A builder of three-phase inverters needs a forced-air heat sink for the power stage: two IGBT modules that run hot side by side in a ducted cabinet. The fan, duct and busbars are already settled. Fitters lift the sink in by hand, screw the modules down on thermal paste, and later blow the air passages clean without removing the sink. The cabinet is dry and indoors, and duty is continuous.

The maker is a heat-sink machining shop. Tooling made for this product alone must stay within €8,000.

| Item | Target or limit |
|---|---|
| Volume | 2,000 a year |
| Heat | 700 W from each module |
| Air from the fan | 300 m³/h at 40 °C, pressure drop at most 200 Pa |
| Hottest point under a module | 95 °C at most |
| Room | 260 mm across the air, 290 mm along it, 100 mm high |
| Mass | 7.5 kg at most |
| Factory cost | €180 at most |
| Modules | 122 × 62 mm, long side across the air, centres 100 mm apart along it; four M5 screws each on 110 × 50 mm, M5 × 12 to M5 × 16 through a 3 mm flange, 6 N m |
| Module seats | flat within 0.05 mm in 100 mm, Rz 10 µm |
| Duct and brackets | M4 screws centred 6 mm below the module face: four at 70 mm pitch in each end, three at 100 mm pitch in each side |
| Other fixings on the module face | two M3 for sensors, two M4 for board posts, two M6 for earth lugs, on bare metal |

---

**What 1,400 W asks of the air side**

The air warms by 1,400 / (0.0833 m³/s × 1.13 kg/m³ × 1,006 J/kgK) = 15 K on its way through. With air entering at 40 °C and a limit of 95 °C, about 40 K is left for the fins and for spreading heat from the modules to the whole base.

Spreading is the harder half. The modules cover 122 mm of the width, and fins beyond them only work if heat reaches them. The other load cases are the module screws at 6 N m and handling.

**Fins: many, thin and part of the plate**

I use 64 fins, 72 mm high, 1.2 mm thick and 256 mm long, at 3.5 mm pitch. Their sides give 64 × 2 × 0.072 × 0.256 = 2.36 m². The 63 gaps of 2.3 mm pass the air at 0.0833 / (63 × 0.0023 × 0.072) = 8 m/s. For laminar flow in such slots I take about 50 W/m²K, and the fin efficiency comes to 0.61. The film drop is then 1,400 / (50 × 2.36 × 0.61) = 19 K.

An extruded comb is the obvious rival. With ordinary dies, whose gaps are about a tenth as wide as they are deep, fins 82 mm high need gaps of 8.2 mm. With 2 mm fins, 26 fit in the full 260 mm. Even at 290 mm long they give about 1.2 m², half of what I have, and the air is slower in the wide gaps. Separate fins bonded into slots could match the area, but they put a joint at every root.

Skiving avoids both problems. A blade slices each fin from the bar and stands it up, so the root is solid metal. It asks for an even pitch, a soft alloy and fins right across the block.

Taller fins are possible within 100 mm, but 82 mm fins would carry only about 4% more heat each and add 0.5 kg.

**Spreading the heat without the weight**

The plate is aluminium, 230 × 260 × 18 mm. Filling the permitted 260 × 290 mm in the same proportions would take the sink to about 8.6 kg, so mass sets the plan size, not the room.

More metal is the simplest way to spread heat:
- **Thicker aluminium:** the mass limit leaves room for less than 5 mm more plate. Over 50 mm sideways that adds about 200 × 0.26 × 0.005 / 0.05 = 5 W/K.
- **Copper facing:** swapping just 3 mm of the plate for copper adds 230 × 260 × 3 mm³ × 6.26 g/cm³ = 1.1 kg and passes 7.5 kg.

A vapour chamber over the whole face is light, but it needs forming dies of its own and a sealed passage for every module screw. That does not suit the tooling and cost limits.

Six copper heat pipes weigh only 0.22 kg. I estimate that the busiest carries about 52 W toward one end, which the extra 5 mm of plate would need 10 K to match. Each pipe holds water and a sintered wick. The U pipes of each pair point opposite ways, so if the air runs vertically one of the pair must lift its water, which is the wick's task. Whether it can do so at 52 W in a tube pressed to 4.85 mm isn't shown: the pipe maker's capacity data must confirm it before release, or the pipes must grow in size or number.

**Threading pipes between screws**

Two pipes cross under each module, between its screw rows:
- **Large U:** crosses 35 mm from the middle of the face. Its legs run outside the module, toward the ends of the base.
- **Small U:** crosses at 60 mm. Its legs run on 31.5 mm past the module's edge.
- **Straight pair:** lies in the 38 mm strip between the modules, 10 mm either side of the middle. It takes its heat through the plate, not by touching a module.

All bends have a 24 mm centre-line radius, three tube diameters. The least metal between the wall of a screw hole and a groove is 2.5 mm, at the M5 holes beside the large U. The leg grooves stop 16.5 mm from the ends of the base, which leaves 5.5 mm beyond the 11 mm deep edge holes.

**Getting soft tube flush with a flat face**

The module must touch copper and aluminium in one plane. Buying pipes already flattened to a close height would cost more, so I buy plain 8 mm round tube with a 0.5 mm wall, bent within 0.5 mm. It drops into a 10 mm groove with 1 mm to spare each side.

A platen then presses all six pipes until it lands on the base. The tube becomes a flat oval 9.8 × 4.85 mm with its perimeter unchanged. Since the platen stops on the base, scatter in tube and groove does not change the height of the pipe tops.

Filled epoxy takes up the rest. Glass beads keep 0.1 mm under the pipe. At 1.2 W/mK, 50 W through 1,000 mm² of that bed costs about 4 K. Solder would conduct better, but aluminium grooves need plating first, which works against the cost aim.

After the cure, 0.15 mm is skimmed off base, pipes and epoxy together. This bares copper 6.6 mm wide and leaves 0.35 mm of tube wall. The finished groove is 4.8 mm deep, with 2.5 mm floor corners that follow the oval.

**Threads in an 18 mm plate**

The M5 holes are drilled 16 mm and tapped 14.5 mm. An M5 × 16 screw reaches 13 mm in without bottoming, and 2 mm of metal keeps the hole closed to the air passages.

The shortest screw engages 9 mm. At 6 N m it pulls about 6 / (0.2 × 0.005) = 6 kN, and the thread shears at 6,000 / (π × 5 × 9 × 0.875) = 49 MPa. That is about half the shear yield of the 6063-T6 bar. Every other hole is blind too.

**Making it at 2,000 a year**

The base starts as sawn flat bar, so it needs no die. The pad for the fins is 72 × 1.2 / 3.5 = 24.7 mm high, because skiving rearranges metal and adds none. Thin fins cannot be clamped, so the blank keeps an ear at each end for holding, and the ears are milled away once the face is finished. The grooves are milled from the open face, with rounded inside corners to suit the cutters. The heat pipes come sealed and tested from a specialist. The metal stays bare for the module paste and the earth lugs, which a dry indoor cabinet allows.

**Order of assembly**

1. Saw and mill the blank, skive the fins and mill the grooves.
2. Degrease, dispense epoxy into the grooves and lay the six round pipes in from above.
3. Support the plate between the fins, press the pipes flat, and cure and cool under the platen.
4. Skim the face, then drill and tap it.
5. Mill off the ears, then drill and tap the edges.
6. Wash, and check flatness, threads and thermal resistance.

**Check against the brief**

| Target | Verdict |
|---|---|
| 95 °C under a module | To be tested; estimated 82 °C |
| 200 Pa | To be tested; about 90 Pa of friction plus some 40 Pa at entry and exit |
| Blown clean in place | Open; the 2.3 mm gaps are straight and open at both ends, but the buyer must confirm that an air nozzle can reach them through the duct |
| Room 260 × 290 × 100 mm | Met: 230 × 260 × 90 mm |
| 7.5 kg | Met: 6.8 kg |
| Module screws | Met: eight M5, for M5 × 12 to M5 × 16 |
| Seat flatness and finish | To be tested; the skim after the cure serves both |
| Duct and bracket screws | Met: 14 M4 at the given pitches, 6 mm down |
| Sensor, post and earth fixings | Met: two each of M3, M4 and M6 |
| €180, and €8,000 of tooling | Not costed; bar stock, round tube and epoxy serve both |
| 2,000 a year | Process chosen for it; rate to be tested |

Three weak spots stay open:
- **Outer fins:** they are thin, and 100 N at one point of the tip is estimated to take one past yield. The sink must be lifted by its base, which stands out only 4 mm beyond them at the sides. It needs a removable handle, say on the two M6 holes, which isn't in the model yet.
- **Bared pipes:** with 0.35 mm of wall, a deep scratch or a heavy skim can open one. The shop drawing must limit the skim depth, and the face needs a cover until the modules go on.
- **No repair:** a pipe that loses its vacuum cannot be serviced, so the final thermal check has to find it. For a loss in service, the module temperature with one pipe dead must be worked out and a sensor alarm agreed with the buyer.

design.py (build123d, millimetres) builds the pieces and their assembly, and ends with product, the parts list, where each made piece names the folder of its shop programs. Its other words: joins: how the copies of a body hold; order: each copy with the way it comes from, and how far; part_of: the larger machine; in_place: wound, tied or threaded where it sits; yearly: how many are made in a year; spec: the ratings, loads, sizes and flows of such a product.

FILE: design.py
"""Heat pipe IGBT heat sink: a skived aluminium base with six heat pipes pressed flat into epoxy."""
from math import pi

from build123d import *


# Base and fins
WIDTH, LENGTH, BASE_T = 230, 260, 18  # across the fins, along them, plate
CORNER_R, EDGE_BREAK = 1, 0.5
FIN_COUNT, FIN_PITCH, FIN_T, FIN_H, FIN_L = 64, 3.5, 1.2, 72, 256
HEIGHT = FIN_H + BASE_T

# Heat pipes: soft copper tube with a sintered wick and water. Each is laid in round, with 1 mm to spare a side,
# and pressed flat in its groove until the platen lands on the base, so every pipe's top lies level with the face.
TUBE_D, TUBE_WALL, TUBE_GRAMS_PER_MM = 8, 0.5, 0.16
BEND_R = 3 * TUBE_D
PIPE_T = 4.85  # as pressed
PIPE_W = round(PIPE_T + pi * (TUBE_D - PIPE_T) / 2, 1)  # 9.8: a flat oval with the tube's perimeter
BOND = 0.1  # epoxy under and beside each pipe, kept by glass beads of that size
SKIM = 0.15  # comes off face, pipes and epoxy together after the cure and leaves 0.35 of wall
END_PLAY = 1  # between the pipe's ends and the groove's
NECK_L, NECK_D = 8, 4.5
STUB_L, STUB_D = 4, 3  # sealed fill stub under the epoxy

# Grooves
GROOVE_W, GROOVE_END_R = PIPE_W + 2 * BOND, 3.5
GROOVE_DEPTH, GROOVE_FLOOR_R = BOND + PIPE_T - SKIM, 2.5  # the floor matches the pressed pipe
STRAIGHT_AT, STRAIGHT_L = (-2, 10), 194  # middle of each run; the second lies at -y
LARGE_AT, LARGE_SPAN = (1.5, 35), 178
SMALL_AT, SMALL_SPAN = (-3.5, 60), 89
LEG_END_Y = 113.5

# Tapped holes, ISO metric coarse. Size: pitch, depth tapped, depth drilled
THREADS = {3: (0.5, 6, 9), 4: (0.7, 8, 11), 5: (0.8, 14.5, 16), 6: (1, 10, 13)}
MOUTH_BREAK = 0.2
MODULE_AT, MODULE_HOLES, MODULE_THREAD = (-3.5, 50), (110, 50), 5  # seat of a 17 mm IGBT module
AUX_HOLES = {3: (-3.5, 90), 4: (-73.5, 81), 6: (16.5, 100)}  # for sensor, board post and earth lug
EDGE_THREAD, EDGE_HOLE_DROP = 4, 6  # for duct and brackets
END_HOLE_COUNT, END_HOLE_PITCH = 4, 70
SIDE_HOLE_COUNT, SIDE_HOLE_PITCH = 3, 100


def u_route(span, run_y):
    leg = LEG_END_Y - run_y
    return [Vector(-span / 2, leg), Vector(-span / 2, 0), Vector(span / 2, 0), Vector(span / 2, leg)]


def pair(x, y):
    """Two places on the mounting face, one to each side of its middle, turned end for end."""
    return [Location((x, y, HEIGHT)), Location((x, -y, HEIGHT), 180)]


# Corners of each groove's centre line, from the pipe's blunt end to its fill end
STRAIGHT = [Vector(STRAIGHT_L / 2, 0), Vector(-STRAIGHT_L / 2, 0)]
LARGE = u_route(LARGE_SPAN, LARGE_AT[1])
SMALL = u_route(SMALL_SPAN, SMALL_AT[1])[::-1]
GROOVES = {"straight": (STRAIGHT, STRAIGHT_AT), "large U": (LARGE, LARGE_AT), "small U": (SMALL, SMALL_AT)}

# Mouths of the holes, z pointing out of the metal
FACE_HOLES = {size: pair(*at) for size, at in AUX_HOLES.items()}
FACE_HOLES[MODULE_THREAD] = [seat * hole for seat in pair(*MODULE_AT) for hole in GridLocations(*MODULE_HOLES, 2, 2)]
EDGE_HOLES = [
    Rot(Z=turn) * Pos(0, -across / 2, HEIGHT - EDGE_HOLE_DROP) * Rot(X=90) * hole
    for turns, across, pitch, count in (
        ((0, 180), LENGTH, END_HOLE_PITCH, END_HOLE_COUNT),
        ((90, 270), WIDTH, SIDE_HOLE_PITCH, SIDE_HOLE_COUNT),
    )
    for turn in turns  # the far edges repeat the near ones
    for hole in GridLocations(pitch, 0, count, 1)
]


def shortened(route, at_start, at_end):
    """The route with its two ends drawn in."""
    first = route[0] + (route[1] - route[0]).normalized() * at_start
    last = route[-1] + (route[-2] - route[-1]).normalized() * at_end
    return [first, *route[1:-1], last]


def bent(corners):
    """A centre line through the corners, with a bend at each."""
    with BuildLine() as centre:
        if len(corners) > 2:
            FilletPolyline(*corners, radius=BEND_R)
        else:
            Line(*corners)
    return centre.wire()


def groove_line(route):
    return shortened(route, GROOVE_W / 2, GROOVE_W / 2)


def groove_outline(route, inset=0):
    line, width = groove_line(route), GROOVE_W - 2 * inset
    with BuildSketch() as outline:
        trace(bent(line), line_width=width)
        with Locations(line[0], line[-1]):
            RectangleRounded(width, width, GROOVE_END_R - inset)
    return outline.sketch


def groove(route):
    """The room of one groove, down from z = 0."""
    outline = groove_outline(route)
    with BuildPart() as room:
        extrude(outline, GROOVE_DEPTH, dir=(0, 0, -1))
        fillet(room.edges().group_by(Axis.Z)[0], GROOVE_FLOOR_R)
    return room.part


def make_finned_base():
    with BuildPart() as base:
        # Plate
        with BuildSketch(Plane.XY.offset(FIN_H)):
            RectangleRounded(WIDTH, LENGTH, CORNER_R)
        extrude(amount=BASE_T)
        chamfer(base.edges().group_by(Axis.Z)[-1], EDGE_BREAK)
        # Grooves
        for route, at in GROOVES.values():
            room = groove(route)
            with Locations(*pair(*at)):
                add(room, mode=Mode.SUBTRACT)
        # Blind tapped holes
        for size, mouths in [*FACE_HOLES.items(), (EDGE_THREAD, EDGE_HOLES)]:
            pitch, tapped, drilled = THREADS[size]
            with Locations(*mouths):
                CounterSinkHole(size / 2, size / 2 + MOUTH_BREAK, tapped, counter_sink_angle=90)
                Hole((size - pitch) / 2, drilled)
        # Skived fins
        with BuildSketch():
            with GridLocations(FIN_PITCH, 0, FIN_COUNT, 1):
                Rectangle(FIN_T, FIN_L)
        extrude(amount=FIN_H)
    return base.part


def make_heat_pipe(route):
    """As pressed and skimmed, its flat at z = 0; one end is domed, the other necked down to the fill stub."""
    line = shortened(route, END_PLAY + PIPE_W / 2, END_PLAY + STUB_L + NECK_L)
    centre = Pos(Z=SKIM - PIPE_T / 2) * bent(line)
    up = Vector(0, 0, 1)
    blunt, shoulder = (Plane(centre @ end, x_dir=(centre % end).cross(up), z_dir=centre % end) for end in (0, 1))
    with BuildPart() as pipe:
        # Flat oval tube
        with BuildSketch(blunt):
            SlotOverall(PIPE_W, PIPE_T)
        sweep(path=centre)
        # Domed end
        with BuildSketch(blunt):
            SlotOverall(PIPE_W, PIPE_T)
            split(bisect_by=Plane.YZ, keep=Keep.BOTTOM)
        revolve(axis=Axis(blunt.origin, up), revolution_arc=180)
        # Neck and fill stub
        with BuildSketch(shoulder):
            SlotOverall(PIPE_W, PIPE_T)
        with BuildSketch(shoulder.offset(NECK_L)):
            Circle(NECK_D / 2)
        loft(ruled=True)
        with BuildSketch(shoulder.offset(NECK_L)):
            Circle(STUB_D / 2)
        extrude(amount=STUB_L)
        # Skimmed flat
        split(bisect_by=Plane.XY, keep=Keep.BOTTOM)
    return pipe.part


def make_epoxy_bed(route):
    """Heat-conducting epoxy that fills the groove round its pipe, level with the face."""
    with BuildPart() as bed:
        add(groove(route))
        add(make_heat_pipe(route), mode=Mode.SUBTRACT)
    return bed.part


def bought_pipe(route, form):
    # Bought hollow and round, and pressed flat once it lies in its groove; drawn solid
    length = round(bent(route).length - 2 * END_PLAY)
    return {"bought": f"heat pipe {TUBE_D} x {length}, round, wall {TUBE_WALL}, sintered wick, {form} within 0.5",
            "material": "copper", "finish": "copper", "grams": round(length * TUBE_GRAMS_PER_MM)}


if __name__ == "__main__":
    finned_base = make_finned_base()
    straight_pipe, straight_bed = make_heat_pipe(STRAIGHT), make_epoxy_bed(STRAIGHT)
    large_pipe, large_bed = make_heat_pipe(LARGE), make_epoxy_bed(LARGE)
    small_pipe, small_bed = make_heat_pipe(SMALL), make_epoxy_bed(SMALL)
    assembly = Compound(children=[
        Location((0, 0, 0)) * finned_base,  # Finned base-1
        *[place * straight_pipe for place in pair(*STRAIGHT_AT)],  # Straight heat pipe
        *[place * large_pipe for place in pair(*LARGE_AT)],  # Large U heat pipe
        *[place * small_pipe for place in pair(*SMALL_AT)],  # Small U heat pipe
        *[place * straight_bed for place in pair(*STRAIGHT_AT)],  # Straight epoxy bed
        *[place * large_bed for place in pair(*LARGE_AT)],  # Large U epoxy bed
        *[place * small_bed for place in pair(*SMALL_AT)],  # Small U epoxy bed
    ])

BASE = "Finned base-1"
PIPES = [f"{shape} heat pipe-{n}" for shape in ("Straight", "Large U", "Small U") for n in (1, 2)]
BEDS = [pipe.replace("heat pipe", "epoxy bed") for pipe in PIPES]
# The resin is a filled, oven-cured epoxy of 1.2 W/mK that bears 120 C
EPOXY = {"material": "cast epoxy", "finish": "#77747f plastic"}

product = {
    "name": "Heat pipe IGBT heat sink",
    "yearly": 2000,
    "part_of": "inverter",
    "pieces": {
        "Finned base": {"folder": "finned_base", "material": "aluminium 6063-T6", "finish": "aluminium"},
        "Straight heat pipe": bought_pipe(STRAIGHT, "straight"),
        "Large U heat pipe": bought_pipe(LARGE, "U-bent"),
        "Small U heat pipe": bought_pipe(SMALL, "U-bent"),
        "Straight epoxy bed": {"folder": "straight_epoxy_bed", **EPOXY},
        "Large U epoxy bed": {"folder": "large_u_epoxy_bed", **EPOXY},
        "Small U epoxy bed": {"folder": "small_u_epoxy_bed", **EPOXY},
    },
    "joins": [[a, b, "glue"] for pipe, bed in zip(PIPES, BEDS) for a, b in ((pipe, BASE), (bed, BASE), (bed, pipe))],
    # Epoxy goes into the grooves first; pressing the pipes flat drives it up their sides and over the fill stubs.
    # The base's skim, holes and ends are machined after the cure.
    "order": [
        {"put": [BASE]},
        {"put": BEDS, "in_place": "poured"},
        {"put": PIPES, "from": [0, 0, 1], "travel": 30},
    ],
    "spec": {
        "size": [WIDTH, LENGTH, HEIGHT],
        "grams": 6800,
        "watts_lost": 1400,  # by two modules of 700 W, into 300 m3/h of air from the inverter's fan
        "cooling": "AF",
        "mates": [
            *[[BASE, "sink 17", list(seat.position), [0, 0, 1]] for seat in pair(*MODULE_AT)],
            [BASE, f"M{EDGE_THREAD}"],  # duct and brackets
            [BASE, f"M{max(AUX_HOLES)}"],  # earth lug
        ],
    },
}
